# Waiter robot that carries a tray

**Who it's for**
- Restaurants, and the dealers who equip them. Staff lose time walking dishes from kitchen to table, and owners want something that guests enjoy.
- The product is a robot waiter in the shape of a person. It follows a magnetic strip to the table, offers its tray, speaks, and leaves once the dish is taken.

**What it carries**
- 15 kg on the tray.
- The restaurant's stock steel tray, 430 x 300 x 45 mm with an 11 mm rolled rim. It lifts out for washing.
- Dishes are offered 800 to 1,050 mm above the floor.

**Where it works**
- Level indoor tile, sometimes wet, without sills.
- Strip 30 mm wide and 1 mm thick; 125 kHz tags mark the tables.
- At most 1.7 m tall and 600 mm wide; turns round within a 1.1 m circle.
- At most 55 kg, so that two people can lift it.

**Duty**
- 0.2 to 0.5 m/s.
- An 8-hour shift on one charge, recharged overnight from a separate charger.
- Batteries can be changed without taking the figure apart.

**Safety**
- Halts for a person in its path.
- The emergency stop works without software and halts the loaded robot within 0.2 m from 0.5 m/s, also on wet tile.
- Stays upright under a push of a fifth of its own weight at the shoulder, from any side.

**Business**
- 200 a year, at a middle price: cost matters, but so does a clean finish.
- The maker is a service-robot firm with machining, sheet metal, welding, plastics forming, printing, painting and electronics assembly. Its suppliers also offer casting, injection moulding, extrusion, composites and springs.

**Design reasoning**

Heights are from the floor. Other positions are from the neck's vertical axis.

## What the tray does to the robot

I plan for 45 kg empty and 60 kg loaded, or 441 and 588 N. The tray must hang in front of the body, so its centre comes 299 mm ahead of the axis. Its 147 N then pull forward with 44 N m. That moment, not the weight, shapes the base.

## Decisions

**1. Rigid arms; the whole robot turns.** A lifting arm would need a motor and brake for some 27 N m at each shoulder. The guest can take the dish himself, so the arms stay fixed and the wheels turn the robot to the table. At 30 degrees a second the tray's corners, 454 mm from the turning centre, move at 0.24 m/s.

**2. Two driven wheels and four castors.** One castor in front and one behind, with the wheels between, would be cheaper. Loaded, that robot tips diagonally over a castor and a tyre, with about 101 mm of margin: 588 N x 0.101 m = 59 N m. Front castors 180 mm apart make it tip straight forward, with 135 mm of margin and 79 N m. The rear pair stands 280 mm apart.

**3. Lead batteries, low and behind.** Two 12 V, 20 Ah blocks hold 480 Wh; 48 W for 8 hours takes 384 Wh. Lithium would save about 8 kg, but that mass lies 0.30 m behind the front castors' contact, so forward margin would fall by 78 N x 0.30 m = 23 N m. Lead is also cheaper. The blocks lie flat, one on the other, in a bent steel pan.

**4. Sprung drive wheels.** With four castors on the floor, a rigid drive wheel hangs free over any hollow. Each wheel therefore sits on a 100 mm trailing arm, milled from 6061 aluminium.
- The spring gives about 55 N at 150 mm from the pivot, so about 82 N at the tyre. The drive's own weight brings that to about 100 N.
- The wheel can drop 10.5 mm.
- Thrust presses a trailing tyre down, which helps on wet tile.

**5. Motor and gearhead.** Accelerating at 0.5 m/s² takes 30 N, and rolling at a coefficient of 0.03 takes 18 N. Over two wheels of 62.5 mm radius that is 1.5 N m each. The 51:1 gearmotor gives 2.7 N m rated and 6 N m peak. At 110 rpm the 125 mm wheel runs at 0.72 m/s.

**6. The wheel has its own bearings.** A wheel on the gearhead's shaft is simpler, but a leaning robot can put its whole 588 N on one tyre, which a 42 mm gearhead isn't built for. Two 6002 bearings carry a separate shaft, with the outer one within 0.5 mm of the tyre's middle. An Oldham coupling rated at 9 N m passes the torque.

**7. A steel skeleton under thin skins.** Load-bearing shells would have to be thick and strong at every seam. Instead, four 20 x 20 x 2 mm uprights rise from the base to a plate under a 30 mm square shoulder bar, and the whole is welded. Each arm is a bent 20 x 2 mm steel tube.
- With tray and carrier, each arm takes 86 N at 317 mm: 27 N m.
- At the cross-bolt hole the tube keeps about 240 mm³ of section modulus, so the stress is about 112 MPa, under half the yield of S235. Dishes standing 100 mm to one side raise the load to 122 N and the stress to about 160 MPa, still below yield. The hole's edge sees about twice that, above yield, so its fatigue life must be worked out.
- A slit clamp with two M6 screws grips each tube, and the outer shoulder bolt pins it.

**8. A stop that needs no software.** The button's contact lies in series with the contactor's coil and also puts both motor bridges to sleep. The open contactor connects each motor to a 3.3 ohm resistor, which brakes it. The logic stays on, so the robot can still speak.

**9. Sensing.** Three ultrasonic sensors look ahead from 125 mm up. The guide sensor hangs in a nose about 40 mm above the strip, and the tag reader lies under the bottom plate. Two optical sensors look across the tray just above its rim. A small dish lifted from the front 100 mm, or from the 92 mm between the beams, can miss both; more sensors must cover that before the robot reliably leaves once served.

## How 200 a year are made

- **Large shells:** vacuum-formed ABS, nominally 2.5 mm. Injection tools for a skirt over 600 mm tall would never pay back. Forming asks for draft and rounded corners, so skirt, torso and head split at the sides.
- **Arm sleeves:** rotation-moulded PA6, because they are closed tapering tubes; the ends are routed off.
- **Hands, ears, shoulder blocks and seam strips:** sintered PA12, which needs no tool for curved backs and bosses.
- **Plates, pan, stays and tray carrier:** laser-cut, and bent where needed. Steel carries the load, aluminium makes the two upper decks, and stainless lies under the tray.
- **Shafts, hubs and bearing housings:** turned. Swing arms and their supports are milled.
- **Bought:** gearmotors, couplings, bearings, castors, batteries, tyres, tray, sensors, screen, buttons and switchgear.

## Cables

One loom climbs from the main board through grommets in deck, stays and waist. A branch runs under the shoulder bar, through an M8 plug and down the left arm to the tray. Motor leads have slack for the suspension, and base-cover leads hang in loops so that the cover can rise. The 5 V plugs of the tag reader and the optical sensors don't fit the 24 V sockets.

## Assembly

1. Build both wheel drives and pin them to the bottom plate.
2. Add springs, castor bridge, battery pan, castors and posts.
3. Fit the middle deck, boards, top deck, base cover and hem band.
4. Bolt on the welded frame; fit switchgear and loom.
5. Slide in the batteries from behind, strap them and close their door.
6. Close skirt and torso.
7. Clamp in the arms and screw on the tray carrier.
8. Fit the head, then set in the tray.

For a battery change, the rear door, link fuse and strap come off. The holder's two screws are slackened through the hatch.

## Check against the brief

- **15 kg on the tray:** to be tested. By nominal stress the arm tubes stay below yield, also with the dishes 100 mm to one side; fatigue at the bolt hole is open.
- **Stock tray, lifts out:** met, with 1 mm of play at the side clips.
- **Offering height:** met; floor of the tray at 879 mm, rim at 924 mm, within 800 to 1,050 mm.
- **Height and width:** met as drawn; 1,540 mm and 517 mm over the shoulders. The larger base that the push needs is still to be checked against 600 mm.
- **Turning circle:** met as drawn; 0.91 m. The bumper switch past the tray's rim and the larger base are still to be checked against 1.1 m.
- **Mass:** 45 kg by estimate, perhaps 50, and more with the larger base, which must be worked out against 55 kg; to be weighed.
- **Speed:** met; the drive reaches 0.72 m/s and the controller holds 0.2 to 0.5.
- **8-hour shift:** met on new batteries, using 80% of rated capacity. Worn lead blocks hold about 80%, less at 2 A, so larger ones or earlier changes are needed before release; to be tested on aged batteries.
- **Overnight charge:** met; 20 Ah at 5 A is 4 hours, plus the taper.
- **Strip and tags:** not shown; the makers must confirm a reach of 40 mm over a 1 mm strip, and tag reading under a steel plate; to be tested on a floor.
- **Level tile:** met when dry and without lips. Loaded, the front castors carry about 278 N, and a 2 mm lip needs 0.426 of that, 118 N, against 86 N rated pull. The low base allows only 50 mm castors; the larger one needs bigger wheels, unless the buyer rules out such lips. Wet grip isn't shown: starting needs a coefficient of 0.21 (48 N on 230 N); to be tested.
- **Person in its path:** missed at the sides and at tray height; ahead, to be tested. There is no bumper switch, and nothing senses people at the sides or at tray height; slow turning doesn't make up for that. Before release, sensors at tray height, looking ahead and to both sides, must halt driving and turning, and a bumper switch on the tray carrier, reaching out past the tray's rim, which meets a person before the base does, must cut the drives.
- **Emergency stop:** independent of software, met. Stopping distance is estimated at 0.1 m dry and 0.16 m wet, against 0.2 m; to be tested.
- **Push at the shoulder:** missed. A fifth of the weight is 88 N. Empty and pushed backward, 441 N x 0.146 m = 64 N m, or at most 56 N at 1,158 mm. A side push of about 26 N, by estimate, already rocks it some 4 degrees onto a tyre. Wider castors would need a larger base. Before release the base must grow until it holds a fifth of the finished robot's own weight on every side, empty and loaded: at 50 kg, 98 N x 1.158 m = 114 N m. The model still has the smaller base, and it lacks the bumper switch and the sensors at tray height.
- **Battery change:** met; with the figure whole, the blocks slide out under the hem (181 against 184 mm).
- **Middle price:** not costed.

Other weak spots: there is no holding brake for ramps. A sill hit at full speed with a full tray could pitch the robot over. The manual must bar both from its routes. How warm the motor bridges get in the closed base is still to be tested.

design.py (build123d, millimetres) builds the pieces and their assembly, and ends with product, the parts list, where each made piece names the folder of its shop programs. Its other words: bodies: what moves as one, the first standing still; joins: how the copies of a body hold; joints: a tree, each at 0 in the pose drawn; stops: copies that meet at the end of a range; rolls: how it runs on the floor; springs: their two ends; cables: drawn only; order: each copy with the way it comes from, and how far; show: about six seconds of the product at work; along: threaded on before the wire is fixed; carries: the load of its use; yearly: how many are made in a year; spec: the ratings, loads, sizes and flows of such a product; drives: what moves each axis; tools: tool points with their payload. Part 1 of 4:

FILE: design.py
"""Tray-carrying waiter robot: a rigid figure on a two-wheel drive base that follows a magnetic strip. It faces -y, and its left is +x."""

import functools
import math
from bisect import bisect
from itertools import accumulate

from build123d import *


FRONT, BACK, LEFT, RIGHT = -1, 1, 1, -1
SIDES = (LEFT, RIGHT)
CLEAR = {3: 3.4, 4: 4.5, 5: 5.5, 6: 6.6, 8: 9}  # clearance holes, ISO 273 medium
PITCH = {3: 0.5, 4: 0.7, 5: 0.8, 6: 1, 8: 1.25, 10: 1.5}
CLINCH = {3: (4.2, 6.3, 1.5), 4: (5.4, 7.9, 2), 5: (6.4, 8.7, 2), 6: (8.7, 11, 4)}  # self-clinching nuts: hole, body, height
RIVET_HOLE, RIVET_HEAD, RIVET_DEEP = 7, (10, 1), 9.8  # blind rivet nut M5, as set
STANDING = (Align.CENTER, Align.CENTER, Align.MIN)
HANGING = (Align.CENTER, Align.CENTER, Align.MAX)

WALL, BOND, SEAM_LEAN = 2.5, 0.2, 0.03  # shell wall, glue line, draft at the side seams
# Rows: height, half width, depth in front, depth behind, fullness in front, chamfer of the front corners, fullness behind and, in the skirt,
SKIRT = [(170, 223, 260, 191, 2.6, 0, 2.1, 5), (300, 209, 243, 177, 2.55, 0, 2.1, 12), (450, 194, 230, 162, 2.6, 0, 2.1, 28), (600, 178, 211, 146, 2.7, 0, 2.2, 34),
         (720, 158, 186, 128, 2.8, 0, 2.4, 34), (800, 136, 158, 104, 3, 0, 2.6, 22), (855, 111, 133, 76, 3.4, 0, 2.8, 0), (920, 102, 123, 64, 3.4, 0, 2.8, 0)]
APRON_CROWN, APRON_RIDGE = 0.2, 0.25  # the share of the round that the apron keeps, and the share of its depth over which each corner ridge is rounded
TORSO = [(830, 117, 139, 84, 3.5, 0, 2.7), (870, 113, 135, 84, 3.7, 0.2, 2.7), (910, 111, 134, 84, 4.6, 0.45, 2.7), (960, 115, 142, 85, 6, 0.56, 2.7),
         (1020, 130, 158, 88, 7, 0.57, 2.8), (1080, 146, 169, 91, 8, 0.56, 3), (1130, 150, 172, 93, 8, 0.55, 3.1), (1160, 150, 156, 93, 7, 0.53, 3.2),
         (1192, 148, 118, 89, 6, 0.52, 3.4), (1214, 139, 84, 80, 4.5, 0.4, 3.6), (1228, 102, 68, 66, 2.8, 0, 2.8), (1239, 62, 58, 57, 2, 0, 2),
         (1258, 51, 51, 51, 2, 0, 2), (1295, 50, 50, 50, 2, 0, 2), (1340, 50, 50, 50, 2, 0, 2)]
SKIRT_Z, TORSO_Z = (247, 869), (870, 1296)  # the skirt ends under the torso's rim, so that its halves draw off; the waist bands lap that joint from within
STRIP_T, STRIP_LAP, STRIP_GAP, STRIP_BOSS = 4, 13, 0.25, (8, 8)  # strips behind the side seams: thickness, lap on each half, glue line, diameter and depth of a screw's boss
SKIRT_STRIP_Z, TORSO_STRIP_Z, STRIP_NECK = (705, 852), (897, 1240), 70  # lower down the side panel laps the skirt's seam, and the collar hoops the neck
SEAM_SCREW_Y, SKIRT_SEAM_SCREWS, TORSO_SEAM_SCREWS, YOKE_SCREW_X = 7, (745, 840), (910, 980, 1050), 108  # behind the seam: heights, and place on top of the shoulder
WAIST_BAND_Z, WAIST_BAND_PLAY, WAIST_BAND_SPLIT = 855, 0.4, -20  # lower edge, play in the skirt, y of the joint between the two
WAIST_BAND_WINDOW, WAIST_BAND_SCREWS = (126, 156, -28), (136, 30)  # width, depth and y of the opening for the frame
BACK_FLAT, FLAT_T = 77, 2  # the flat between the shoulder blades lies deepest in its tool, and comes out thinner
COLLAR, COLLAR_Y, COLLAR_TOP, COLLAR_T, COLLAR_GAP = (88, 80), -12, 1244, 3, 0.08  # half axes, centre, height at the neck, thickness, room for paint
PANEL = [(248, -158, 70), (290, -130, 68), (330, -102, 66), (390, -82, 64), (480, -78, 62), (585, -84, 58),
         (670, -74, 50), (730, -44, 44), (775, -12, 40), (815, 2, 38)]  # side panel: height, front edge, rear edge
PANEL_RISE, PANEL_LAND, PANEL_RAMP, PANEL_FADE = 6, (5, 18), 18, 80
PANEL_SCREWS = (330, 650)  # heights, in the middle of the rear land
FASTENER, FASTENER_Z, FASTENER_INSET = (20, 6), (320, 500, 640), 40  # reclosable pads under the panel's front: diameter and thickness, heights, distance from the edge
TAB_Z, TAB_FOOT, TAB_TOP, TAB_R, TAB_T = (248, 290), 126, 112, 16, 4
HATCH, HATCH_Z, HATCH_LAP, HATCH_SCREWS, HATCH_PILOT = (190, 160), 385, 18, (172, 142), 2.3  # service hatch
PAD_D, PAD_T, PAD_BOND = 12, 5, 0.15  # pads inside the shells for the screws of hatch, door and panels
HEM = [(10, 184), (9.5, 236), (8.4, 240.5), (5.5, 243), (0.2, 244), (-1.3, 244.6), (-2.4, 245.7), (-2.8, 247.2), (-2.8, 277.5)]  # distance outside the skirt, height
BASE_HALF, BUMPER_Y, BUMPER_HALF = 242, -312, 63  # a rounded prow grows out of the drum, and its flat carries the nose
BASE_FRONT = [(BASE_HALF, 0), (238, -70), (220, -142), (184, -203), (152, -246), (129, -281), (100, -303), (BUMPER_HALF, BUMPER_Y)]  # plan at the foot
BASE_BACK = [(BASE_HALF, 0), (236, 62), (213, 127), (175, 180), (123, 208), (62, 221), (0, 224)]
BASE_FOOT, BASE_SHOULDER, BASE_TOP, BASE_DRAFT, BASE_BLEND = 36, 148, 178.5, 1.5, (7, 4)  # heights; draft; reach of the rounding at the shoulder and at the crown
BASE_CROWN = (BASE_TOP, 226, 259, 196, 2.6, 0, 2.1)  # the row at which the shoulder ends, under the hem
BASE_OPENING, HEM_OPENING = (188, 218, 160, 150, 150), (168, 198, 165, 130, 165)  # half width, front, back, corner radii
BASE_SCREWS = [(163, 107), (200, -35), (0, -230), (-200, -35), (-163, 107)]
HEM_SCREWS = [(164, 67), (177, -40), (0, -207), (-177, -40), (-164, 67)]
BASE_WASHER = (12, 4.3, 1)  # ISO 7093 M4
DOOR_Y, DOOR_LAP, DOOR_GAP, DOOR_SCREWS = 150, 22, (200, 165), (56, 120)  # battery door: where the base cover ends, lap, width and end of the gap round the upper battery, heights of the screws
DOOR_PLAY, DOOR_ROOF, DOOR_DRAFT = 0.1, 180, 3  # its top turns in under the hem and roofs the poles: play on the cover, inner height, fall to the rear
SONAR_X, SONAR_Z, SONAR_D = (-100, 0, 100), 125, 18
SONAR_NUT, SONAR_NUT_LIFT = (24, 4), 1.1  # across flats and height; the outer nuts bear with their edges on the curved wall
NOSE, NOSE_Z, NOSE_R = (124, 72, 46), 64, 20  # width, height, length; height of its middle; radius of its brow
GUIDE, GUIDE_Z, GUIDE_SCREWS = (110, 16, 20), 49, 90  # guide sensor
CHARGE_AT, CHARGE_PINS, PLUG_HOLE = (60, 118), 7.6, 15  # y and z of the charge socket, circle of its pins, hole that passes a four-way JST XH plug

# ---- Head
HEAD_R, HEAD_Z, HEAD_CUT = 134, 1406, -121
VISOR = [(0, 81), (50, 77), (90, 63), (117, 42), (129, 16), (122, -18), (105, -46), (78, -66), (40, -77), (0, -79)]  # half outline, x and z
VISOR_T, WINDOW_SCALE = 2, 0.94
LINER_T, LINER_Y, LINER_WELL, LINER_DRAFT, LINER_EDGE = 1.2, -74, (0.78, 0.85), 0.04, 2.5  # black liner behind the visor, with a well for the face
EYE_X, EYE_Z, EYE, MOUTH_Z, MOUTH = 39, 39, (41, 14), -39, (42, 8)  # middle, width and height of the rows of lamps
FACE_WINDOWS = [(EYE_X, EYE_Z, *EYE), (-EYE_X, EYE_Z, *EYE), (0, MOUTH_Z, *MOUTH)]
EAR_D, EAR_H, EAR_SEAT, EAR_DROOP, EAR_SCREWS, EAR_DRAFT = 64, 11, 130, 5, 26, 1.3
CHEEK_SCREW = (-34, -30)  # y and z of the screw ahead of each ear
CROWN_STRIP, CHEEK_STRIP = (39, 154), (131, 80)  # strips behind the head's seam: degrees from the crown to the middle, chord
NAPE_SCREW_Y, NAPE_TAB = 40, (20, 48)  # each has a tab for a screw of the head's back
CHEEK_LUG, CHEEK_LUG_CUT = [(-20, 0), (-40, 0), (-66, -27), (-66, -42), (-48, -42)], 35  # the lug for the cheek screw, and the radius by which it clears the ear's seat
FACE, FACE_Y, FACE_Z = (150, 124), -68, 6  # LED board behind the visor
FACE_SCREWS, FACE_PLUG = [(x, z) for x in (-28, 28) for z in (-14, 14)], (-45, -48)
BRACKET_T, BRACKET_W, BRACKET_Z, NECK_LEAD = 3, 42, -30, (0, -24)
BRACKET_INSET = WALL + 0.6

SHOULDER_X, SHOULDER_Z, SHOULDER_R, SHOULDER_IN = 203, 1158, 55, 49
SHOULDER_FACE, SHOULDER_BACK, COVER_T, SEAL_T, SEAL_SQUEEZE = -28.2, 60, 3, 4, 0.8
SHOULDER_RIM = SHOULDER_FACE + COVER_T + SEAL_T - SEAL_SQUEEZE
SHOULDER_BOLTS, BOLT_HOLE, ARM_PLAY = (185, 225), 6.2, 1  # play all round the upper arm, where it enters the housing
CLAMP_ENDS, CLAMP_SLIT, CLAMP_RECESS, CLAMP_LEAD_IN = (-20, 25), 2, (22, 4), 0.5  # slit clamp at each end of the shoulder bar, measured from the core
PINCH_SCREWS = [(17, z) for z in (7.5, -7.5)]
ARM_X, ARM_Y, ELBOW_Z = 211, 18, 898
UPPER_L, UPPER_R, LIMB_T = 230, (38, 32.5), 3
MITRE, MITRE_AT, ELBOW_PLATE_T, ELBOW_BORE = 30, 8, 3, 64  # slope of the elbow's joint and its height over the elbow; the plate in it, which shows as a rim
FOREARM_L, FOREARM_R, FOREARM_DROOP, FOREARM_SPLAY = 245, (41, 27), 13, -1.4
PALM, PALM_SEAT = 31, (22, 6)  # height of the palm over the wrist's middle; diameter and depth of the flat seat of each seal
HAND = [(0, 27, -27, 27), (20, 27, -24.5, 29.5), (50, 26, -19, PALM), (80, 24, -13.5, PALM),
        (107, 20, -8, PALM), (122, 13, 2, 28), (129, 4, 12, 20)]  # from the wrist: half width, underside, palm
HAND_SPIGOT = (8, 2)  # length and wall of the spigot that is bonded into the forearm
CORE_D, CORE_WALL, CORE_R, CORE_Z, CORE_REACH = 20, 2, 70, 850, 347  # steel tube inside each arm
CORE_DROOP, CORE_WRIST, CORE_TOE, CORE_PIN_HOLE = 12, 225, 4, 7.6  # it falls with the forearm to the wrist, and is turned inward, for which the cross bolt's hole has room
CORE_NUTS = (296, 338)  # from the elbow to the carrier's screws
CORE_X, CORE_HOLE, CORE_PLUG = SHOULDER_BOLTS[1], CORE_D + 0.1, (5, 1.5)
ELBOW_RIB, SHOULDER_RIB = 65, 195  # heights over the elbow of the ribs that hold the upper arm on the core
ARM_PLUG, ARM_LEAD_X, ARM_LEAD_HOLE, ARM_LEAD_ROOM = (10, 40), 199, 12, 10  # M8 connector; place and size of the holes that pass it; gap under the shoulder bar
SPACER, PALM_SEAL, PALM_HOLE = (10, 15), (20, 9.5, 2.5), 14  # between core and carrier: diameter and length; the washer that seals it to the palm, which the carrier squeezes by a sixth; its hole
HAND_LEAD_AT, HAND_LEAD, DRAIN_AT, DRAIN_D = 12, 3, 5, 5  # distance from the wrist and diameter of the sensors' lead, and of the drain at the hand's lowest point
PALM_PLUG = ARM_LEAD_HOLE + 1.2  # free groove of the grommets that seal the palms, squeezed by an eighth
TRAY, TRAY_Y, TRAY_Z, TRAY_RIM, TRAY_T = (430, 300, 45), -299, 879, (11, 4.5), 0.7  # the rim: its width, and the height of its roll
TRAY_FORM = (5, 28, 9)  # flare of the wall, radius of the corners and of the bottom
CARRIER_T, CARRIER_R, CARRIER_PAD, CLIP_W, CLIP_PLAY = 3, 4, 9, 20, 1
CLIP_X, CLIP_Y = (size / 2 - TRAY_RIM[0] + CLIP_PLAY for size in TRAY[:2])  # the clips stand against the tray's wall, under its rim
ANGLE_DROP, ANGLE_FOOT, ANGLE_SHORT = 20, 45, 8  # the front clip is a slim angle: its foot is cranked down under the tray, and it ends short of the others
DISH_SENSOR, DISH_SENSOR_Y, DISH_SENSOR_Z = (30, 30, 30), (-226, -318), 908
DISH_RAIL, DISH_RAIL_X = 18, TRAY[0] / 2 + CLIP_PLAY  # the left clip stands outside the rim, and ends in their rail
PLATTER, PLATTER_Y = (300, 200, 20), -282

# ---- Chassis
PLATE_Z, PLATE_T, PLATE_HALF, PLATE_BACK = 25, 5, 190, 56
FLOOR = PLATE_Z + PLATE_T
DECK_T, MIDDLE_Z, TOP_Z = 3, 173, 272
MIDDLE, TOP = (210, 241, 181, 175, 180), (185, 215, 157, 150, 150)  # the base cover lifts over the top deck
POST_FLATS, POST_TAP, POST_STUD, POST_SPACER = 14, 19, (8, 17), (16, 8.4)  # hexagon bar, for a 14 mm spanner
FRONT_POSTS, REAR_POSTS = [(120, -110), (-120, -110)], [(140, 45), (-140, 45)]
POSTS = FRONT_POSTS + REAR_POSTS
CASTOR_H, CASTOR_D, CASTOR_TRAIL, CASTOR_HOLES = 70, 50, 15, 48
# Four short-trail castors, each as far out as its swing clears the base cover. Pushed over sideways, the robot comes to stand on a tyre, whose arm meets its buffer.
# The controller cruises at 0.2 to 0.5 m/s with ramps of 0.5 m/s2, turns on the spot at 30 degrees a second, and stops when current and counts show a wheel held back
FRONT_CASTOR, REAR_CASTOR = (90, -236), (140, 146)
CASTORS = [(s * x, y) for x, y in (FRONT_CASTOR, REAR_CASTOR) for s in SIDES]
STOOL_T, STOOL_FOOT, FOOT_SCREW, CASTOR_SEAT = 4, 34, 22, 33  # sheet, foot and screw line of castor bridge and battery pan; sheet round a castor's axis
BRIDGE_Y, BRIDGE_GAP = -168, FRONT_CASTOR[0] - CASTOR_SEAT
BRIDGE, BRIDGE_SCREWS = [(BRIDGE_GAP, -190), (BRIDGE_GAP, -278), (114, -278), (130, -254), (130, BRIDGE_Y)], (-105, -35, 35, 105)  # its lobes also back the bumper
BATTERY, BATTERY_Y, BATTERY_PLAY, MAT_T = (181, 77, 167), -5, 1.5, 2  # they lie flat, one on the other, with their poles toward the door
BATTERY_Z, BATTERY_BACK = [PLATE_Z + BATTERY[1] / 2 + k * (BATTERY[1] + MAT_T) for k in (0, 1)], BATTERY_Y + BATTERY[2]
TERMINAL, POLE, BOOT, BOOT_SPOUT = (72, 24.5), (12, 4), (18, 12), (9, 6, 18)  # place, diameter and height of a pole; its boot; the spout's diameter, bore and reach
PAN_HALF, PAN_Z = BATTERY[0] / 2 + BATTERY_PLAY + STOOL_T, PLATE_Z - STOOL_T
PAN_WING, PAN_WING_Y, PAN_FLOOR_Y, PAN_EAR, PAN_EAR_SLOT = REAR_CASTOR[0] + CASTOR_SEAT, (0, REAR_CASTOR[1] + CASTOR_SEAT), (-32, 32), 14, 20
PAN_SPRING_ROOM = (128, 33)  # corner of the cut round each spring
PAN_HOLES = [(x, -20) for x in (-70, -25, 25, 70)]
STRAP_T, STRAP_W, STRAP_Z, STRAP_SCREW, STRAP_HOLE, STRAP_POST = 10, 20, 112, REAR_CASTOR[0], 7.2, 32
FOAM, FOAM_Z, FOAM_FITTED = (24, 90, 6), sum(BATTERY_Z) / 2, 4
STRAP_Y = BATTERY_BACK + FOAM_FITTED
HOLDER_W, HOLDER_LEG, HOLDER_PLAY, HOLDER_KEY_HOLE = 30, 50, 0.5, 15  # battery holder: width of its bars and of its leg, play in the notches, hole over each screw
HOLDER_POSTS, HOLDER_Z = [(112, 107), (-112, 107)], BATTERY_Z[1] + BATTERY[1] / 2 + FOAM_FITTED
LINK_FUSE, LINK_FUSE_SCREWS, LINK_FUSE_FOOT = (16, 40, 14), 26, 2
READER, READER_Y, READER_SCREWS = (80, 60, 12), -110, 92
GROMMET_HOLE, GROMMET_BORE = 20, 15
MIDDLE_LEADS, WAIST_LEAD, STAY_LEAD = [(0, -32), (100, -168), (-100, -168), (114, 82), (-114, 82)], (0, 32), (0, 0)
TOP_LEADS = [(0, -25), (95, -25), (-95, -25), *MIDDLE_LEADS[3:]]

# ---- Wheel drive. Lengths run outward from the gearhead's face
AXLE_Y, WHEEL_D, DRIVE_X = -35, 125, 148
AXLE_Z = WHEEL_D / 2
GEARHEAD_D, GEARHEAD_L, MOTOR_L, ENCODER_L, MOTOR_PILOT, MOTOR_PCD = 42, 50, 67, 14, 25, 32
MOTOR_SHAFT, MOTOR_SHAFT_L, MOTOR_PLUG = 10, 22, 8.4
COUPLING_D, COUPLING_Z, COUPLING_HUB, COUPLING_DOG, COUPLING_PLAY, DISC_BORE = 25, (11, 39), 9, (6, 4), 0.1, 14  # Oldham coupling: it takes 0.2 of offset, and the seats allow 0.07
COUPLING_KEY, COUPLING_KEY_DEPTH, COUPLING_KEYWAY, COUPLING_KEY_Z = (3, 10), 1.8, 6.4, (15, 33.5)  # DIN 6885 A 3 x 3 x 10
SWING_T, SWING_WEB, SWING_BOSS, SWING_L, SWING_EYE, SWING_NOSE, NOSE_T = 20, 6, 33, 100, 12, 64, 12
SWING_WINDOW, SWING_WINDOW_AT = (68, 78), (DRIVE_X + 30, AXLE_Y - 7)  # in the bottom plate
ROD_AT, ROD_HOLE, SET_SCREW_AT, KEY_HOLE = 50, 10.5, COUPLING_Z[0] + COUPLING_HUB / 2, 6
ROD_HOLE_AT = ROD_AT + 0.7  # the nose draws in as it drops
HOUSING_D, HOUSING_Z, FLANGE_D, FLANGE_T, FLANGE_PCD, SHOULDER_BORE = 42, (16, 68), 64, 6, 54, 28
SPIGOT_D = HOUSING_D - 0.04
BEARING_BORE, BEARING_OD, BEARING_W, SPACER_L, SPACER_D = 15, 32, 9, 5, 19.5  # 6002-2RS C3, as both rings sit tight
BEARING_SEAT = BEARING_OD - 0.02  # N7
BEARING_Z = [COUPLING_Z[1] + 2 + k * (BEARING_W + SPACER_L) for k in (0, 1)]
CIRCLIP_Z, CIRCLIP_T, GROOVE_D, GROOVE_W = BEARING_Z[1] + BEARING_W, 1.2, 33.7, 1.3  # DIN 472 32 x 1.2
HUB_Z = CIRCLIP_Z + SPACER_L
HUB_D, HUB_W, HUB_WEB, HUB_RECESS, HUB_BOSS, HUB_L, HUB_BORE, HUB_HOLES = 100, 30, 6, 90, 30, 14, 12, (62, 16, 6)
RIM_Z, HUB_WASHER, HUB_SCREW = HUB_Z + HUB_WEB - HUB_W, (18, 5.5, 2), (5, 10)  # ISO 7094 M5; the screw, set with thread locker, only clamps hub and bearings; the key drives
SHAFT_Z, SHAFT_COLLAR, SET_SCREW = (26.5, HUB_Z + HUB_L - 0.5), 20, (4, 6)
KEY, KEY_DEPTH, KEYWAY_TOP, KEY_Z = (4, 10), 2.5, 7.8, HUB_Z + 7  # DIN 6885 A 4 x 4 x 10
PIVOT_Y, PIVOT_X = AXLE_Y - SWING_L, DRIVE_X + SWING_T / 2  # the arms trail: thrust presses the tyre down by five eighths of itself, and braking eases it
PIN_D, BUSH_OD, BUSH_FLANGE, PIN_HEAD, CLIP_GROOVE = 8, 12, 2, (12, 3), 6
SUPPORT, SUPPORT_GAP, SUPPORT_FLOOR, SUPPORT_SCREWS = (40, 25, 45), 24.4, 12, 14
DOWEL, SUPPORT_DOWELS, DOWEL_HOLE_DEEP = (4, 12), 30, 8  # two dowels set the toe of each wheel
DOWEL_GRIP, DOWEL_SEAT = DOWEL[0] - 0.02, DOWEL[0] + 0.02  # reamed: tight in the plate, sliding in the support
DOWEL_SLOT = 5  # the support's second seat is a slot toward the first, which takes up the error in their pitch
SPRING_D, SPRING_WIRE, SPRING_COILS, SPRING_FREE = 20, 2, 22, 148  # 55 N as fitted; with the drive's weight, 100 N on the tyre, and 70 N at full droop
SPRING_Z = AXLE_Z + NOSE_T / 2
BUFFER_D, BUFFER_BORE, BUFFER_H, BUFFER_GAP, SWING_RANGE = 14, 7.8, 10, 10.5, (-6, 4.6)  # the wheel drops 10.5; it rises 7 to the upper buffer, and 1 more into it
ROD_Y, ROD_D, ROD_STEM, ROD_STUD, ROD_FOOT, ROD_SHOULDER, ROD_TAP = AXLE_Y + ROD_AT, 14, 8, 6, PLATE_Z - 9, SPRING_Z + BUFFER_GAP + BUFFER_H, 16
TOMMY_HOLE, TOMMY_Z = 5, 135  # holds the rod while its nut is tightened

# ---- Welded frame and what it carries
FOOT_Z, FOOT_T, FOOT_EDGE = TOP_Z + DECK_T, 5, 15
TUBE, TUBE_WALL, UPRIGHT_X, UPRIGHT_Y, UPRIGHT_PLAY = 20, 2, 48, (-65, 24), 0.6
UPRIGHTS = [(s * UPRIGHT_X, y) for y in UPRIGHT_Y for s in SIDES]
BAR, BAR_HALF, FRAME_T = 30, CORE_X + CLAMP_ENDS[0], 5
UPRIGHT_Z = (FOOT_Z + FOOT_T, SHOULDER_Z - BAR / 2 - FRAME_T)
WAIST_Z, WAIST_T, RIB_T, RIB_SCREWS, RIB_BACK = 897, 3, 5, [(30, -98), (-30, -98)], -84
RIB_FLOAT, RIB_SLEEVE = 3, (8, 4.3)  # the waist rib sets the chest's height; the chest rib slides this far either way on two sleeves
STAY_Z, STAY_W, STAY_T, STAY_TAB, STAY_SCREW = (400, 665), 48, 3, 18, (14, 22)  # stays of the skirt; a screw lies this far from the seam and over the stay
NECK_TOP, NECK_SCREWS = HEAD_Z + BRACKET_Z - FRAME_T, [(24, ARM_Y), (-24, ARM_Y)]
UPRIGHT_SCREWS, BAR_SCREWS, BAR_WASHER = [(s * UPRIGHT_X, z) for s in SIDES for z in (925, 1035)], [(s * 100, SHOULDER_Z) for s in SIDES], (10, 5.3, 1)  # ISO 7089 M5
BACK_SCREWS = UPRIGHT_SCREWS + BAR_SCREWS  # the torso's back stands off the uprights and, beside the screen, off the shoulder bar
SCREEN, SCREEN_CUT, SCREEN_SCREWS, SCREEN_Z = (180, 116, 7), (158, 96), (170, 106), 1110
STOP_Z, POWER_Z, GRILLE_Z, GRILLE = 1008, 958, 918, (8, 8, 7, 3)
SPEAKER_Y, SPEAKER_CUT, SPEAKER_SCREWS = -20, 61, 53
RAIL_Y, RAIL_L, RAIL_SCREWS = 102, 190, 176  # EN 60715 top hat rail 35 x 7.5
SWITCHGEAR = {"Charge diode": (-72, 17.8), "Charge fuse": (-54, 17.8), "Contactor": (-27, 35.8), "Breaker": (0, 17.8), "Fuse holder": (18, 17.8), "Minus terminal": (36, 17.8)}  # x, width
BOARD_T, STANDOFF_L, BOARD_EDGE, BOARD_CORNER = 1.6, 10, 4.5, 3
MAIN, MAIN_AT, DRIVER, DRIVER_AT = (150, 84), (0, -163), (72, 78), [(58, -76), (-58, -76)]
MAIN_PLUGS = {"left driver": (50, 36), "right driver": (-50, 36), "screen": (24, 36), "face": (5, 36), "dish": (-14, 36), "speaker": (-29, 36),
              "supply": (-66, 20), "power": (-68, 5), "stop": (-68, -7), "coil": (-68, -20), "rail": (66, 20), "record": (68, 6), "charge": (68, -18),
              "sonar 1": (-50, -36), "guide": (-25, -36), "sonar 2": (0, -36), "reader": (25, -36), "sonar 3": (50, -36)}
DRIVER_PLUGS = {"supply": (-28, 0), "motor": (0, 21), "control": (0, -22), "through": (28, 0), "brake": (-16, 32)}
PLUG_PITCH = {"PH": 2, "XH": 2.5, "VH": 3.96, "NV": 5, "Micro-Fit": 3}  # sockets of four JST series and of Molex Micro-Fit 3.0
MAIN_SERIES = {**dict.fromkeys(MAIN_PLUGS, "XH"), **dict.fromkeys(("supply", "rail"), "VH"), **dict.fromkeys(("stop", "coil"), "Micro-Fit"),
               **dict.fromkeys(("reader", "dish", "record", "speaker", "charge"), "PH")}


# ---- Shapes that several pieces share
def slab(x0, x1, y0, y1, z0, z1):
    return Solid.make_box(abs(x1 - x0), abs(y1 - y0), abs(z1 - z0), Plane((min(x0, x1), min(y0, y1), min(z0, z1))))


def grid(dx, dy, x=0, y=0):
    return [(x + i * dx / 2, y + j * dy / 2) for i in (1, -1) for j in (1, -1)]


def circle_of(pcd, count, first=45):
    return [(pcd / 2 * math.cos(a), pcd / 2 * math.sin(a)) for a in (math.radians(first + k * 360 / count) for k in range(count))]


def board_holes(size, at=(0, 0)):
    return grid(size[0] - 2 * BOARD_EDGE, size[1] - 2 * BOARD_EDGE, *at)


def mirrored(half):
    return [*half, *((-x, y) for x, y in half[::-1] if x)]


def holes(points, d):
    """Round holes in the sketch that is being drawn."""
    with Locations(*points):
        Circle(d / 2, mode=Mode.SUBTRACT)


def deck_plan(wide, front, back, front_r, back_r):
    with BuildSketch() as plan:
        with Locations((0, (back - front) / 2)):
            Rectangle(2 * wide, front + back)
        corners = plan.vertices().group_by(Axis.Y)
        fillet(corners[0], front_r)
        fillet(plan.vertices().group_by(Axis.Y)[-1], back_r)
    return plan.sketch


def beside(points, distance):
    """A polyline moved to its left, with mitred corners."""
    ways = [(Vector(*b) - Vector(*a)).normalized() for a, b in zip(points, points[1:])]
    lefts = [Vector(-w.Y, w.X) for w in (ways[0], *ways, ways[-1])]
    moved = [Vector(*p) + (a + b) * (distance / (1 + a.dot(b))) for p, a, b in zip(points, lefts, lefts[1:])]
    return [(p.X, p.Y) for p in moved]


def folded(points, thick, radius):
    """The section of bent sheet, which lies to the left of the polyline."""
    other = beside(points, thick)
    face = Face(Wire.make_polygon([*points, *other[::-1]]))
    for k in range(1, len(points) - 1):
        a, b, c = (Vector(*p) for p in points[k - 1:k + 2])
        inner, outer = (other[k], points[k]) if (b - a).cross(c - b).Z > 0 else (points[k], other[k])
        for corner, r in ((inner, radius), (outer, radius + thick)):
            face = face.fillet_2d(r, [face.vertices().sort_by_distance((*corner, 0))[0]])
    return face


def hat(half, high, foot, thick):
    return folded([(-half - foot, thick), (-half - thick, thick), (-half - thick, high + thick), (half + thick, high + thick), (half + thick, thick), (half + foot, thick)][::-1], thick, thick)


def turned(profile):
    """A half section, radius and height, for a revolve about z."""
    return Face(Wire.make_polygon([(r, 0, z) for r, z in profile]))


def tapped_end(d, deep, z, way):
    """The outline of a blind tapped hole from the face at z: mouth, thread, core hole and drill point."""
    core, drilled = (d - PITCH[d]) / 2, deep + 3 * PITCH[d]
    return [(d / 2, z), (d / 2, z + way * deep), (core, z + way * deep), (core, z + way * drilled), (0, z + way * (drilled + 0.6 * core))]


def blend(rows, count):
    """Rows at even steps, on curves that pass through the given ones and never overshoot them."""
    steps = [math.hypot(b[0] - a[0], max(abs(v - u) for u, v in zip(a[1:4], b[1:4]))) for a, b in zip(rows, rows[1:])]
    rates = [[(v - u) / h for u, v in zip(a, b)] for a, b, h in zip(rows, rows[1:], steps)]
    slopes = [rates[0], *([2 * p * q / (p + q) if p * q > 0 else 0 for p, q in zip(a, b)] for a, b in zip(rates, rates[1:])), rates[-1]]
    out = []
    for i in range(count):
        s, k = i * sum(steps) / (count - 1), 0
        while k < len(steps) - 1 and s > steps[k]:
            s, k = s - steps[k], k + 1
        t, h = s / steps[k], steps[k]
        out.append([(1 + 2 * t) * (1 - t) ** 2 * a + t * (1 - t) ** 2 * h * p + t * t * (3 - 2 * t) * b + t * t * (t - 1) * h * q
                    for a, b, p, q in zip(rows[k], rows[k + 1], slopes[k], slopes[k + 1])])
    return out


def row_at(rows, z):
    fine = blend(rows, 200)
    k = min(max(bisect([r[0] for r in fine], z), 1), len(fine) - 1)
    a, b = fine[k - 1], fine[k]
    return [u + (v - u) * (z - a[0]) / (b[0] - a[0]) for u, v in zip(a, b)]


def flattened(sag, apron):
    """How far the skin falls back from the middle of the apron, where the round front would fall back by sag."""
    ridge = apron / (1 - APRON_CROWN)
    past, soft = sag - ridge, APRON_RIDGE * ridge
    return APRON_CROWN * sag + (1 - APRON_CROWN) * ((past + soft) ** 2 / (4 * soft) if abs(past) < soft else max(past, 0))


def quarter(row, side, count):
    """Evenly spaced points of a row, from the left seam to the middle of the front or the back."""
    z, wide, front, back, full_front, facet, full_back, apron = (*row, 0)[:8]
    deep, n, c, apron = (front + apron, full_front, facet, apron) if side == FRONT else (back, full_back, 0, 0)
    fine = []
    for k in range(201):
        x, y = abs(math.cos(k * math.pi / 400)), math.sin(k * math.pi / 400)
        r = ((x**n + y**n + (c * (x + y)) ** n) / (1 + c**n)) ** (-1 / n)
        fine.append(((wide - SEAM_LEAN * deep * y * r) * x * r, side * (deep - apron - flattened(deep * (1 - y * r), apron))))
    run = [0, *accumulate(math.dist(a, b) for a, b in zip(fine, fine[1:]))]
    spots = [(min(bisect(run, s := run[-1] * k / count), 200) - 1, s) for k in range(count + 1)]
    return [Vector(*(u + (v - u) * (s - run[i]) / (run[i + 1] - run[i]) for u, v in zip(fine[i], fine[i + 1])), z) for i, s in spots]


def around(row, side, count):
    """A row's points, anticlockwise from above: one half, which runs a step past each seam, or with side 0 the whole."""
    if not side:
        return around(row, BACK, count)[1:-2] + around(row, FRONT, count)[1:-2]
    left = quarter(row, side, count)
    left.insert(0, left[0] * 2 - left[1])
    return (left + [Vector(-p.X, p.Y, p.Z) for p in left[-2::-1]])[::side]


def outline(points, closed):
    if closed:
        return Wire([Edge.make_spline(points, periodic=True, parameters=list(range(len(points) + 1)))])
    return Wire([Edge.make_spline(points, parameters=list(range(len(points)))), Edge.make_line(points[-1], points[0])])


@functools.cache
def body(part, side, inset=0.0, low=0):
    """The smooth solid of the skirt or the torso above the height low, its face moved in by inset."""
    rows, count, across = {"skirt": (SKIRT, 37, 24), "torso": (TORSO, 52, 12)}[part]
    net = [around(row, side, across) for row in blend(rows, count) if row[0] >= low]
    wires = []
    for i, line in enumerate(net):
        points, last = [], len(line) - 1
        for j, p in enumerate(line):
            along = line[min(j + 1, last)] - line[max(j - 1, 0)] if side else line[j - last] - line[j - 1]
            out = along.cross(net[min(i + 1, len(net) - 1)][j] - net[max(i - 1, 0)][j]).normalized()
            if i in (0, len(net) - 1):
                out = Vector(out.X, out.Y, 0) / (out.X**2 + out.Y**2)
            points.append(p - out * inset)
        wires.append(outline(points, not side))
    return Solid.make_loft(wires)


def stepped(plan_at, profile, wall=0.0):
    """A flat-topped solid with steps all round; with wall, the room inside it."""
    if wall:
        profile = beside([*profile, (profile[-1][0] - 50, profile[-1][1])], wall)[:-1]
        profile[0] = (profile[0][0], profile[0][1] - 1)
    wires = []
    for out, z in profile:
        ring = around((z, *plan_at(z)[1:]), 0, 24)
        ways = [(ring[j + 1 - len(ring)] - ring[j - 1]).normalized() for j in range(len(ring))]
        wires.append(outline([p + Vector(w.Y, -w.X) * out for p, w in zip(ring, ways)], True))
    return Solid.make_loft(wires, ruled=True)


def seat_on(solid, start, way):
    """The plane that touches the solid where a line first meets it; its z points outward."""
    point, normal = min(solid.find_intersection_points(Axis(start, way)), key=lambda hit: (hit[0] - Vector(start)).length)
    normal = normal if normal.dot(Vector(way)) < 0 else -normal
    return Plane(point, x_dir=normal.cross(Vector(0, 0, 1)), z_dir=normal)


def pin_through(plane, d, deep=8):
    return Solid.make_cylinder(d / 2, 2 * deep, plane.offset(-deep))


def screw_bosses(seats):
    """On the seam strip that is being built, a boss with a pilot hole under each seat."""
    d, deep = STRIP_BOSS
    add([Solid.make_cylinder(d / 2, deep - WALL / 2, seat.offset(-WALL - STRIP_GAP - deep)) for seat in seats])
    add([pin_through(seat, HATCH_PILOT, 2 * deep) for seat in seats], mode=Mode.SUBTRACT)


def seam_strip(part, heights, seats):
    """It lies behind the left seam, bonded to the front half; the back half laps it and is screwed to it."""
    with BuildPart() as strip:
        add(slab(STRIP_NECK, 300, -STRIP_LAP, STRIP_LAP, *heights))
        add(body(part, 0, WALL + STRIP_GAP), mode=Mode.INTERSECT)
        add(body(part, 0, WALL + STRIP_GAP + STRIP_T), mode=Mode.SUBTRACT)
        screw_bosses(seats)
    return strip.part


def other_hand(left):
    with BuildPart() as right:
        add(left)
        mirror(about=Plane.YZ, mode=Mode.REPLACE)
    return right.part


# ---- Base cover and sensor nose
DOOR_EDGE, DOOR_RUN_ON = DOOR_Y - DOOR_LAP, 20
BUMPER = Plane((0, BUMPER_Y, BASE_FOOT), x_dir=(1, 0, 0), z_dir=(0, -1, math.tan(math.radians(BASE_DRAFT))))


def on_bumper(x, z):
    return Plane(BUMPER.from_local_coords((x, z - BASE_FOOT, 0)), x_dir=BUMPER.x_dir, z_dir=BUMPER.z_dir)


def eased(before, corner, after, reach):
    """Four points that round the corner of a profile."""
    a, b = (corner + (p - corner).normalized() * reach for p in (before, after))
    return [a * (1 - t) ** 2 + corner * (2 * t * (1 - t)) + b * t**2 for t in (0, 1 / 3, 2 / 3, 1)]


def base_profiles(below, roof):
    """The left half of the base as profiles from the foot over the shoulder onto the plane roof, from the edge of the flat round to the back."""
    lean, profiles = math.tan(math.radians(BASE_DRAFT)), []
    for side, plan, spots, over_flat in ((FRONT, BASE_FRONT, range(20, 0, -1), 3), (BACK, BASE_BACK, range(21), 0)):
        foot, crown = Edge.make_spline([Vector(*p, BASE_FOOT) for p in plan], [Vector(0, side), Vector(-1, 0)]), quarter(BASE_CROWN, side, 20 + over_flat)
        for k in spots:
            up = Vector(0, 0, 1) + Vector(0, 0, side).cross(foot % (k / 20)) * lean
            low, shoulder = (foot @ (k / 20) + up * high for high in (-below, BASE_SHOULDER - BASE_FOOT))
            slope = crown[k] - shoulder
            edge = shoulder + slope * ((roof.origin - shoulder).dot(roof.z_dir) / slope.dot(roof.z_dir))
            inward = slope - roof.z_dir * slope.dot(roof.z_dir)
            profiles.append([low, *eased(low, shoulder, edge, BASE_BLEND[0]), *eased(shoulder, edge, edge + inward, BASE_BLEND[1])])
    return profiles


@functools.cache
def base_drum(inset=0.0, below=0, door=False):
    """The base, filled and run on below its foot, its face moved in by inset. With door it has the door's sloping roof."""
    roof = Plane((0, DOOR_EDGE, DOOR_ROOF - DOOR_PLAY), z_dir=Vector(0, 0, 1).rotate(Axis.X, -DOOR_DRAFT)) if door else Plane.XY.offset(BASE_TOP)
    net, wires = list(zip(*base_profiles(below, roof))), []
    for i, line in enumerate(net):
        points = []
        for j, p in enumerate(line):
            along = line[j + 1] - line[j - 1] if 0 < j < len(line) - 1 else Vector(-1 if j else 1, 0)
            faces = [along.cross(net[k + 1][j] - net[k][j]).normalized() if k < len(net) - 1 else roof.z_dir for k in (max(i - 1, 0), i)]
            out = (faces[0] + faces[1]) / (1 + faces[0].dot(faces[1]))
            points.append(p - (out if i else Vector(out.X, out.Y) / (1 - out.Z**2)) * inset)
        wires.append(outline(points + [Vector(-p.X, p.Y, p.Z) for p in points[-2::-1]], False))
    return Solid.make_loft(wires, ruled=True)


@functools.cache
def sonar_seats():
    return [seat_on(base_drum(), (x, -400, SONAR_Z), (0, 1, 0)) for x in SONAR_X]


@functools.cache
def charge_seat():
    return seat_on(base_drum(), (400, *CHARGE_AT), (-1, 0, 0))


@functools.cache
def door_seats():
    return [seat_on(base_drum(), (s * 400, DOOR_Y - DOOR_LAP / 2, z), (-s, 0, 0)) for s in SIDES for z in DOOR_SCREWS]


def bumper_holes():
    sonars = [(seat, SONAR_D + 0.5) for seat in sonar_seats()]
    return [*sonars, *((on_bumper(s * GUIDE_SCREWS / 2, GUIDE_Z), CLEAR[3]) for s in SIDES), (on_bumper(0, GUIDE_Z), PLUG_HOLE), (charge_seat(), 16.5),
            *((seat, HATCH_PILOT) for seat in door_seats())]


def battery_gap():
    with BuildSketch() as gap:
        RectangleRounded(*DOOR_GAP, 6, align=(Align.CENTER, Align.MIN))
    return gap.sketch


def base_opening():
    with BuildSketch() as opening:
        add(deck_plan(*BASE_OPENING))
        add(battery_gap())
    return opening.sketch


def make_base_cover():
    with BuildPart() as cover:
        add(base_drum())
        add(base_drum(WALL, 1), mode=Mode.SUBTRACT)
        add([pin_through(*hole) for hole in bumper_holes()], mode=Mode.SUBTRACT)
        with BuildSketch(Plane.XY.offset(BASE_TOP)):
            add(base_opening())
            with Locations(*BASE_SCREWS):
                Circle(CLEAR[4] / 2)
        extrude(amount=5, both=True, mode=Mode.SUBTRACT)
        add(slab(-300, 300, DOOR_Y, 300, 0, 300), mode=Mode.SUBTRACT)
    return cover.part


def door_body(wall=0.0):
    """The door, filled, and run on ahead and below; with wall, the room inside it."""
    with BuildPart() as door:
        add(base_drum(wall - WALL - DOOR_PLAY, DOOR_RUN_ON, True))
        add(slab(-300, 300, DOOR_EDGE - DOOR_RUN_ON, 300, 0, 300), mode=Mode.INTERSECT)
    return door.part


def make_battery_door():
    with BuildPart() as door:
        add(door_body())
        add(slab(-300, 300, DOOR_EDGE, 300, BASE_FOOT + 1, 300), mode=Mode.INTERSECT)
        add(door_body(WALL), mode=Mode.SUBTRACT)
        with BuildSketch(Plane.XY.offset(DOOR_ROOF)):
            add(battery_gap())
        extrude(amount=5, both=True, mode=Mode.SUBTRACT)
        add([pin_through(seat, CLEAR[3]) for seat in door_seats()], mode=Mode.SUBTRACT)
    return door.part


def nose_body(wall=0.0):
    with BuildPart() as nose:
        with BuildSketch():
            Rectangle(NOSE[0] - 2 * wall, NOSE[1] - 2 * wall)
        extrude(amount=NOSE[2] - wall, taper=1.5)
        fillet(nose.faces().sort_by(Axis.Z)[-1].edges().sort_by(Axis.Y)[-1], NOSE_R - wall)
        fillet([e for e in nose.edges() if e.center().Z > 1 and (abs(e.center().X) > 1 or e.center().Y < 0)], 6 - wall)
    return nose.part


def nose_notch():
    # The guide sensor goes in and out through the underside
    with BuildPart() as notch:
        with BuildSketch(Plane.XZ.offset(NOSE[1] / 2)) as gap:
            Trapezoid(GUIDE[0] + 3, GUIDE[2] + 1, 88, align=(Align.CENTER, Align.MIN))
            fillet(gap.vertices().group_by(Axis.Y)[-1], 1.5)
        extrude(amount=2 * WALL, both=True)
    return notch.part


def make_sensor_nose():
    with BuildPart() as nose:
        add(nose_body())
        add([nose_body(WALL), nose_notch()], mode=Mode.SUBTRACT)
    return nose.part


# ---- Skirt
def hem_body(wall=0.0, below=0):
    return stepped(lambda z: row_at(SKIRT, z), [(HEM[0][0], HEM[0][1] - below), *HEM[1:]], wall)


def make_hem_band():
    with BuildPart() as band:
        add(hem_body())
        add(hem_body(WALL), mode=Mode.SUBTRACT)
        with BuildSketch(Plane.XY.offset(HEM[-1][1])):
            add(deck_plan(*HEM_OPENING))
            with Locations(*HEM_SCREWS):
                Circle(CLEAR[4] / 2)
        extrude(amount=5, both=True, mode=Mode.SUBTRACT)
    return band.part


@functools.cache
def stay_seats(half, level):
    return [seat_on(body("skirt", half), (s * 400, half * STAY_SCREW[0], level + STAY_SCREW[1]), (-s, 0, 0)) for s in SIDES]


def skirt_seats(*halves):
    """Where the skirt is screwed to the stays, under the side panels."""
    return [seat for half in halves for level in STAY_Z for seat in stay_seats(half, level)]


@functools.cache
def fastener_seats():
    return [seat_on(body("skirt", FRONT), (s * 400, row_at(PANEL, z)[1] + FASTENER_INSET, z), (-s, 0, 0)) for s in SIDES for z in FASTENER_Z]


def make_skirt_front():
    with BuildPart() as skirt:
        add(body("skirt", FRONT))
        add(slab(-300, 300, -300, -BOND / 2, *SKIRT_Z), mode=Mode.INTERSECT)
        add(body("skirt", FRONT, WALL), mode=Mode.SUBTRACT)
        add([pin_through(seat, CLEAR[4]) for seat in skirt_seats(FRONT)], mode=Mode.SUBTRACT)
    return skirt.part


@functools.cache
def hatch_seats():
    return [seat_on(body("skirt", BACK), (x, 400, z), (0, -1, 0)) for x, z in grid(*HATCH_SCREWS, 0, HATCH_Z)]

@functools.cache
def panel_seats(side):
    return [seat_on(body("skirt", BACK), (side * 400, row_at(PANEL, z)[2] - PANEL_LAND[1] / 2, z), (-side, 0, 0)) for z in PANEL_SCREWS]


def pad_seats():
    return [*hatch_seats(), *panel_seats(LEFT), *panel_seats(RIGHT)]


def hatch_outline(lap=0):
    with BuildSketch(Plane.XZ) as hatch:
        with Locations((0, HATCH_Z)):
            RectangleRounded(HATCH[0] - 2 * lap, HATCH[1] - 2 * lap, 10)
    return hatch.sketch


@functools.cache
def skirt_seam_seats(*sides):
    return [seat_on(body("skirt", BACK), (s * 400, SEAM_SCREW_Y, z), (-s, 0, 0)) for s in sides for z in SKIRT_SEAM_SCREWS]


def skirt_back_holes():
    return [(seat, d) for seats, d in ((pad_seats(), HATCH_PILOT), (skirt_seats(BACK), CLEAR[4]), (skirt_seam_seats(*SIDES), CLEAR[3])) for seat in seats]


def make_skirt_back():
    with BuildPart() as skirt:
        add(body("skirt", BACK))
        add(slab(-300, 300, BOND / 2, 300, *SKIRT_Z), mode=Mode.INTERSECT)
        add(body("skirt", BACK, WALL), mode=Mode.SUBTRACT)
        extrude(hatch_outline(HATCH_LAP), amount=-300, mode=Mode.SUBTRACT)
        add([pin_through(*hole) for hole in skirt_back_holes()], mode=Mode.SUBTRACT)
    return skirt.part


@functools.cache
def make_left_skirt_strip():
    return seam_strip("skirt", SKIRT_STRIP_Z, skirt_seam_seats(LEFT))


def make_right_skirt_strip():
    return other_hand(make_left_skirt_strip())


WAIST_BAND_HOLES = grid(*WAIST_BAND_SCREWS, 0, WAIST_BAND_SPLIT)


def waist_band(half):
    """It hangs under the waist plate, from inside the torso down into the skirt, whose upper edge closes round it."""
    (wide, deep, y), inset = WAIST_BAND_WINDOW, WALL + WAIST_BAND_PLAY
    room = body("skirt", 0, inset + WALL) & slab(-200, 200, -200, 200, WAIST_BAND_Z - 1, WAIST_Z - WALL)
    with BuildPart() as band:
        add(slab(-200, 200, WAIST_BAND_SPLIT + half * BOND, half * 200, WAIST_BAND_Z, WAIST_Z))
        add(body("skirt", 0, inset), mode=Mode.INTERSECT)
        add(room, mode=Mode.SUBTRACT)
        with BuildSketch(Plane.XY.offset(WAIST_Z)):
            with Locations((0, y)):
                RectangleRounded(wide, deep, 12)
        extrude(amount=-WALL, mode=Mode.SUBTRACT)
        with Locations(*((*p, WAIST_Z) for p in WAIST_BAND_HOLES if half * (p[1] - WAIST_BAND_SPLIT) > 0)):
            Cylinder(STRIP_BOSS[0] / 2, STRIP_BOSS[1], align=HANGING)
            Hole(HATCH_PILOT / 2)
    return band.part


def make_front_waist_band():
    return waist_band(FRONT)


def make_rear_waist_band():
    return waist_band(BACK)


def make_hatch():
    with BuildPart() as hatch:
        extrude(hatch_outline(), amount=-300)
        add(body("skirt", BACK, -WALL - 0.05), mode=Mode.INTERSECT)
        add(body("skirt", BACK, -0.05), mode=Mode.SUBTRACT)
        add([pin_through(seat, CLEAR[3]) for seat in hatch_seats()], mode=Mode.SUBTRACT)
    return hatch.part


def make_screw_pad():
    return ring(PAD_D, HATCH_PILOT, PAD_T)


def make_hem_tab():
    with BuildPart() as tab:
        with BuildSketch(Plane.XZ.offset(100)) as face:
            Polygon(*mirrored([(TAB_FOOT, TAB_Z[0]), (TAB_TOP, TAB_Z[1])]), align=None)
            fillet(face.vertices().group_by(Axis.Y)[-1], TAB_R)
        extrude(amount=200)
        add(body("skirt", FRONT, -TAB_T - BOND), mode=Mode.INTERSECT)
        add(body("skirt", FRONT, -BOND), mode=Mode.SUBTRACT)
    return tab.part


def panel_line(z, front, back, spots):
    """The side panel's inner face at that height, as (x, y), and its slope; spots run from 0 at the front edge to 1 at the rear."""
    _, wide, deep_front, deep_back, full_front, _, full_back, apron = row_at(SKIRT, z)
    lean = (row_at(SKIRT, z - 2)[1] - row_at(SKIRT, z + 2)[1]) / 4
    ease = lambda t: (t := min(max(t, 0), 1)) * t * (3 - 2 * t)

    def inner(y):
        deep, n = (deep_front + apron, full_front) if y < 0 else (deep_back, full_back)
        rise = PANEL_RISE * ease((y - front - PANEL_LAND[0]) / PANEL_RAMP) * ease((back - y - PANEL_LAND[1]) / PANEL_RAMP) * ease((PANEL[-1][0] - z) / PANEL_FADE)
        return (wide - SEAM_LEAN * abs(y)) * (1 - (abs(y) / deep) ** n) ** (1 / n) + 1.5 * BOND + rise

    return [(inner(y), y, math.hypot(lean, inner(y + 0.5) - inner(y - 0.5))) for y in (front + (back - front) * s for s in spots)]


PANEL_SPOTS = [(1 - math.cos(k * math.pi / 30)) / 2 for k in range(31)]


@functools.cache
def make_left_side_panel():
    with BuildPart() as panel:
        sections = []
        for z, front, back in blend(PANEL, 44):
            line = panel_line(z, front, back, PANEL_SPOTS)
            faces = [[Vector(x + t * math.hypot(1, slope), y, z) for x, y, slope in line] for t in (0, WALL)]
            curves = [Edge.make_spline(points, parameters=list(range(len(points)))) for points in faces]
            sections.append(Face(Wire([*curves, *(Edge.make_line(faces[0][k], faces[1][k]) for k in (0, -1))])))
        loft(sections)
        add([pin_through(seat, CLEAR[3]) for seat in panel_seats(LEFT)], mode=Mode.SUBTRACT)
    return panel.part


def make_right_side_panel():
    return other_hand(make_left_side_panel())


# ---- Torso
def make_torso_front():
    with BuildPart() as torso:
        add(body("torso", FRONT))
        add(slab(-200, 200, -200, -BOND / 2, *TORSO_Z), mode=Mode.INTERSECT)
        add(body("torso", FRONT, WALL), mode=Mode.SUBTRACT)
    return torso.part


def back_holes():
    grille = [((p.position.X, GRILLE_Z + p.position.Y), 3) for p in GridLocations(*GRILLE).local_locations]
    screws = [*((p, CLEAR[5]) for p in BACK_SCREWS), *((p, CLEAR[3]) for p in grid(*SCREEN_SCREWS, 0, SCREEN_Z))]
    return [*grille, *screws, ((0, STOP_Z), 22.5), ((0, POWER_Z), 19.5)]  # panel holes for 22 and 19 mm buttons


def screen_window():
    with BuildSketch(Plane.XZ) as window:
        with Locations((0, SCREEN_Z)):
            RectangleRounded(*SCREEN_CUT, 5)
    return window.sketch


BAR_NOTCH, BAR_NOTCH_DEEP = (-BAR / 2 - ARM_LEAD_ROOM, BAR / 2 + 2), ARM_Y + BAR / 2 + 2  # from the bar's middle down and up; the arm's lead lies under the bar


@functools.cache
def torso_seam_seats(*sides):
    rays = [*(((400, SEAM_SCREW_Y, z), (-1, 0)) for z in TORSO_SEAM_SCREWS), ((YOKE_SCREW_X, SEAM_SCREW_Y, HEAD_Z), (0, -1))]
    return [seat_on(body("torso", BACK), (s * x, y, z), (s * across, 0, down)) for s in sides for (x, y, z), (across, down) in rays]


def make_torso_back():
    room, openings = body("torso", BACK, WALL) & slab(-200, 200, -50, BACK_FLAT - FLAT_T, 0, 2000), back_holes()
    with BuildPart() as torso:
        add(body("torso", BACK))
        add(slab(-200, 200, BOND / 2, BACK_FLAT, *TORSO_Z), mode=Mode.INTERSECT)
        add(room, mode=Mode.SUBTRACT)
        add(slab(-200, 200, -1, BAR_NOTCH_DEEP, *(SHOULDER_Z + z for z in BAR_NOTCH)), mode=Mode.SUBTRACT)
        with BuildSketch(Plane.XZ.offset(-BACK_FLAT)):
            add(Plane.XZ.to_local_coords(screen_window()))
            for point, d in openings:
                with Locations(point):
                    Circle(d / 2)
        extrude(amount=10, mode=Mode.SUBTRACT)
        add([pin_through(seat, CLEAR[3]) for seat in torso_seam_seats(*SIDES)], mode=Mode.SUBTRACT)
    return torso.part


@functools.cache
def make_left_torso_strip():
    with BuildPart() as strip:
        add(seam_strip("torso", TORSO_STRIP_Z, torso_seam_seats(LEFT)))
        add(slab(0, 200, -1, STRIP_LAP, SHOULDER_Z + BAR_NOTCH[0], SHOULDER_Z + BAR_NOTCH[1] + RIB_FLOAT), mode=Mode.SUBTRACT)
    return strip.part


def make_right_torso_strip():
    return other_hand(make_left_torso_strip())


def rib(row, side, straight, screws, hole):
    """A flat rib that is bonded across a shell at that row, out from its straight edge, and screwed to the frame."""
    edge = [p for p in quarter(row, side, 24) if side * (p.Y - straight) > -8]
    half = beside([(p.X, p.Y) for p in edge], side * (WALL + 1.5 * BOND))[:-1]
    with BuildPart() as web:
        with BuildSketch():
            with BuildLine():
                curve = Spline(*mirrored(half))
                Line(curve @ 0, curve @ 1)
            make_face()
            with Locations((0, straight - side * 25)):
                Rectangle(400, 50, mode=Mode.SUBTRACT)
            holes(screws, hole)
        extrude(amount=RIB_T)
    return web.part


def make_waist_rib():
    return rib(row_at(TORSO, WAIST_Z + WAIST_T + RIB_T / 2), FRONT, RIB_BACK, RIB_SCREWS, CLEAR[4])


def make_chest_rib():
    return rib(row_at(TORSO, UPRIGHT_Z[1] - RIB_FLOAT), FRONT, RIB_BACK, RIB_SCREWS, RIB_SLEEVE[0] + 0.4)


def collar_outline():
    with BuildSketch() as ring:
        with Locations((0, COLLAR_Y)):
            Ellipse(*COLLAR)
    return ring.sketch


def make_collar():
    with BuildPart() as collar:
        extrude(collar_outline(), amount=COLLAR_TOP)
        add(body("torso", 0, -COLLAR_T - COLLAR_GAP, 1150), mode=Mode.INTERSECT)
        add(body("torso", 0, -COLLAR_GAP, 1130), mode=Mode.SUBTRACT)
    return collar.part


# ---- Head
def ear_seat(side, inset=0.0):
    out = Vector(side * math.cos(math.radians(EAR_DROOP)), 0, -math.sin(math.radians(EAR_DROOP)))
    return Plane(out * (EAR_SEAT - inset), x_dir=(0, 1, 0), z_dir=out)


def ear_flat(side, half, inset=0.0):
    """The half of an ear's seat that lies on one shell; it leans in from the seam for draft."""
    seat = ear_seat(side, inset)
    return Plane(seat.origin, z_dir=seat.z_dir + Vector(0, half * math.tan(math.radians(EAR_DRAFT)), 0))


def ear_screw_seats(halves, inset=0.0):
    return [Plane(p.from_local_coords((half * EAR_SCREWS / 2, 0, 0)), x_dir=p.x_dir, z_dir=p.z_dir) for p in (ear_seat(s, inset) for s in SIDES) for half in halves]


def ball(r, side):
    """Half a ball with its pole along y, running a little past the seam."""
    with BuildPart() as half:
        Sphere(r, arc_size1=-4, rotation=(-90 * side, 0, 0), align=None)
    return half.part.solid().rotate(Axis.Y, 90)


def head_body(side, inset=0.0):
    with BuildPart() as head:
        add(ball(HEAD_R - inset, side))
        for s in SIDES:
            split(bisect_by=ear_flat(s, side, inset), keep=Keep.BOTTOM)
    return head.part


def visor_outline(wide=1, high=1, y=0):
    with BuildSketch(Plane.XZ.offset(-y)) as lens:
        with BuildLine():
            Spline(*((x * wide, z * high) for x, z in mirrored(VISOR)), periodic=True)
        make_face()
    return lens.sketch


def on_head(x, y, z):
    return Plane((x, y, z), x_dir=Vector(x, y, z).cross(Vector(0, 0, 1)), z_dir=(x, y, z))


def head_seam_seats(half):
    """Where that half is screwed to the strips."""
    if half == FRONT:
        return [on_head(s * math.sqrt(HEAD_R**2 - math.hypot(*CHEEK_SCREW) ** 2), *CHEEK_SCREW) for s in SIDES]
    return [on_head(*Vector(0, NAPE_SCREW_Y, math.sqrt(HEAD_R**2 - NAPE_SCREW_Y**2)).rotate(Axis.Y, s * turn)) for s in SIDES for turn, _ in (CROWN_STRIP, CHEEK_STRIP)]


def head_holes(half):
    return [(seat, d) for seats, d in ((ear_screw_seats([half]), CLEAR[4]), (head_seam_seats(half), CLEAR[3])) for seat in seats]


def head_half(side):
    with BuildPart() as head:
        add(head_body(side))
        add(slab(-200, 200, side * BOND / 2, 200 * side, HEAD_CUT, 200), mode=Mode.INTERSECT)
        add(head_body(side, WALL), mode=Mode.SUBTRACT)
        add([pin_through(*hole) for hole in head_holes(side)], mode=Mode.SUBTRACT)
    return head.part


def make_head_back():
    return head_half(BACK)


def make_head_front():
    with BuildPart() as head:
        add(head_half(FRONT))
        extrude(visor_outline(WINDOW_SCALE, WINDOW_SCALE), amount=200, dir=(0, -1, 0), mode=Mode.SUBTRACT)
    return head.part


def head_strip(turn, chord, seats, lug=()):
    """It lies behind the head's seam, bonded to the front half; the back half laps it and is screwed to its tab. It is drawn with its middle on z."""
    r, upward = HEAD_R - WALL - BOND, Rot(0, -turn, 0)
    with BuildPart() as strip:
        with BuildSketch():
            Rectangle(chord, 2 * STRIP_LAP)
            Rectangle(*NAPE_TAB, align=(Align.CENTER, Align.MIN))
            if lug:
                Polygon(*lug, align=None)
        extrude(amount=HEAD_R)
        Sphere(r, rotation=(90, 0, -90), mode=Mode.INTERSECT)
        Sphere(r - WALL, rotation=(90, 0, -90), mode=Mode.SUBTRACT)
        if lug:
            add(pin_through(Plane(upward * ear_seat(LEFT).location), 2 * CHEEK_LUG_CUT, EAR_D), mode=Mode.SUBTRACT)
        screw_bosses([Plane(upward * seat.location) for seat in seats])
    return strip.part


def make_crown_strip():
    return head_strip(*CROWN_STRIP, head_seam_seats(BACK)[:1])


def make_left_cheek_strip():
    return head_strip(*CHEEK_STRIP, [head_seam_seats(FRONT)[0], head_seam_seats(BACK)[1]], CHEEK_LUG)


def make_right_cheek_strip():
    return other_hand(make_left_cheek_strip())


LINER_R = HEAD_R + BOND + LINER_T
VISOR_R = LINER_R + BOND + VISOR_T


def liner_body(inset=0.0):
    wide, high = LINER_WELL[0] + inset / VISOR[4][0], LINER_WELL[1] + inset / VISOR[0][1]
    with BuildPart() as liner:
        add(ball(LINER_R - inset, FRONT))
        loft([visor_outline(wide, high, LINER_Y + inset), visor_outline(wide + LINER_DRAFT, high + LINER_DRAFT, -VISOR_R)], mode=Mode.SUBTRACT)
        fillet([e for e in liner.edges() if e.length > 50 and e.bounding_box().max.Y < LINER_Y - 2], LINER_EDGE - inset)
    return liner.part


def face_windows():
    with BuildSketch(Plane.XZ) as windows:
        for x, z, wide, high in FACE_WINDOWS:
            with Locations((x, z)):
                RectangleRounded(wide + 10, high + 10, 5)
    return windows.sketch


def make_face_liner():
    with BuildPart() as liner:
        extrude(visor_outline(), amount=200, dir=(0, -1, 0))
        add(liner_body(), mode=Mode.INTERSECT)
        add(liner_body(LINER_T), mode=Mode.SUBTRACT)
        extrude(face_windows(), amount=200, dir=(0, -1, 0), mode=Mode.SUBTRACT)
    return liner.part


def make_visor():
    # Toward the tips its edge runs out thin, and is bonded to the liner all along
    with BuildPart() as visor:
        extrude(visor_outline(), amount=200, dir=(0, -1, 0))
        add(ball(VISOR_R, FRONT), mode=Mode.INTERSECT)
        add(ball(VISOR_R - VISOR_T, FRONT), mode=Mode.SUBTRACT)
    return visor.part
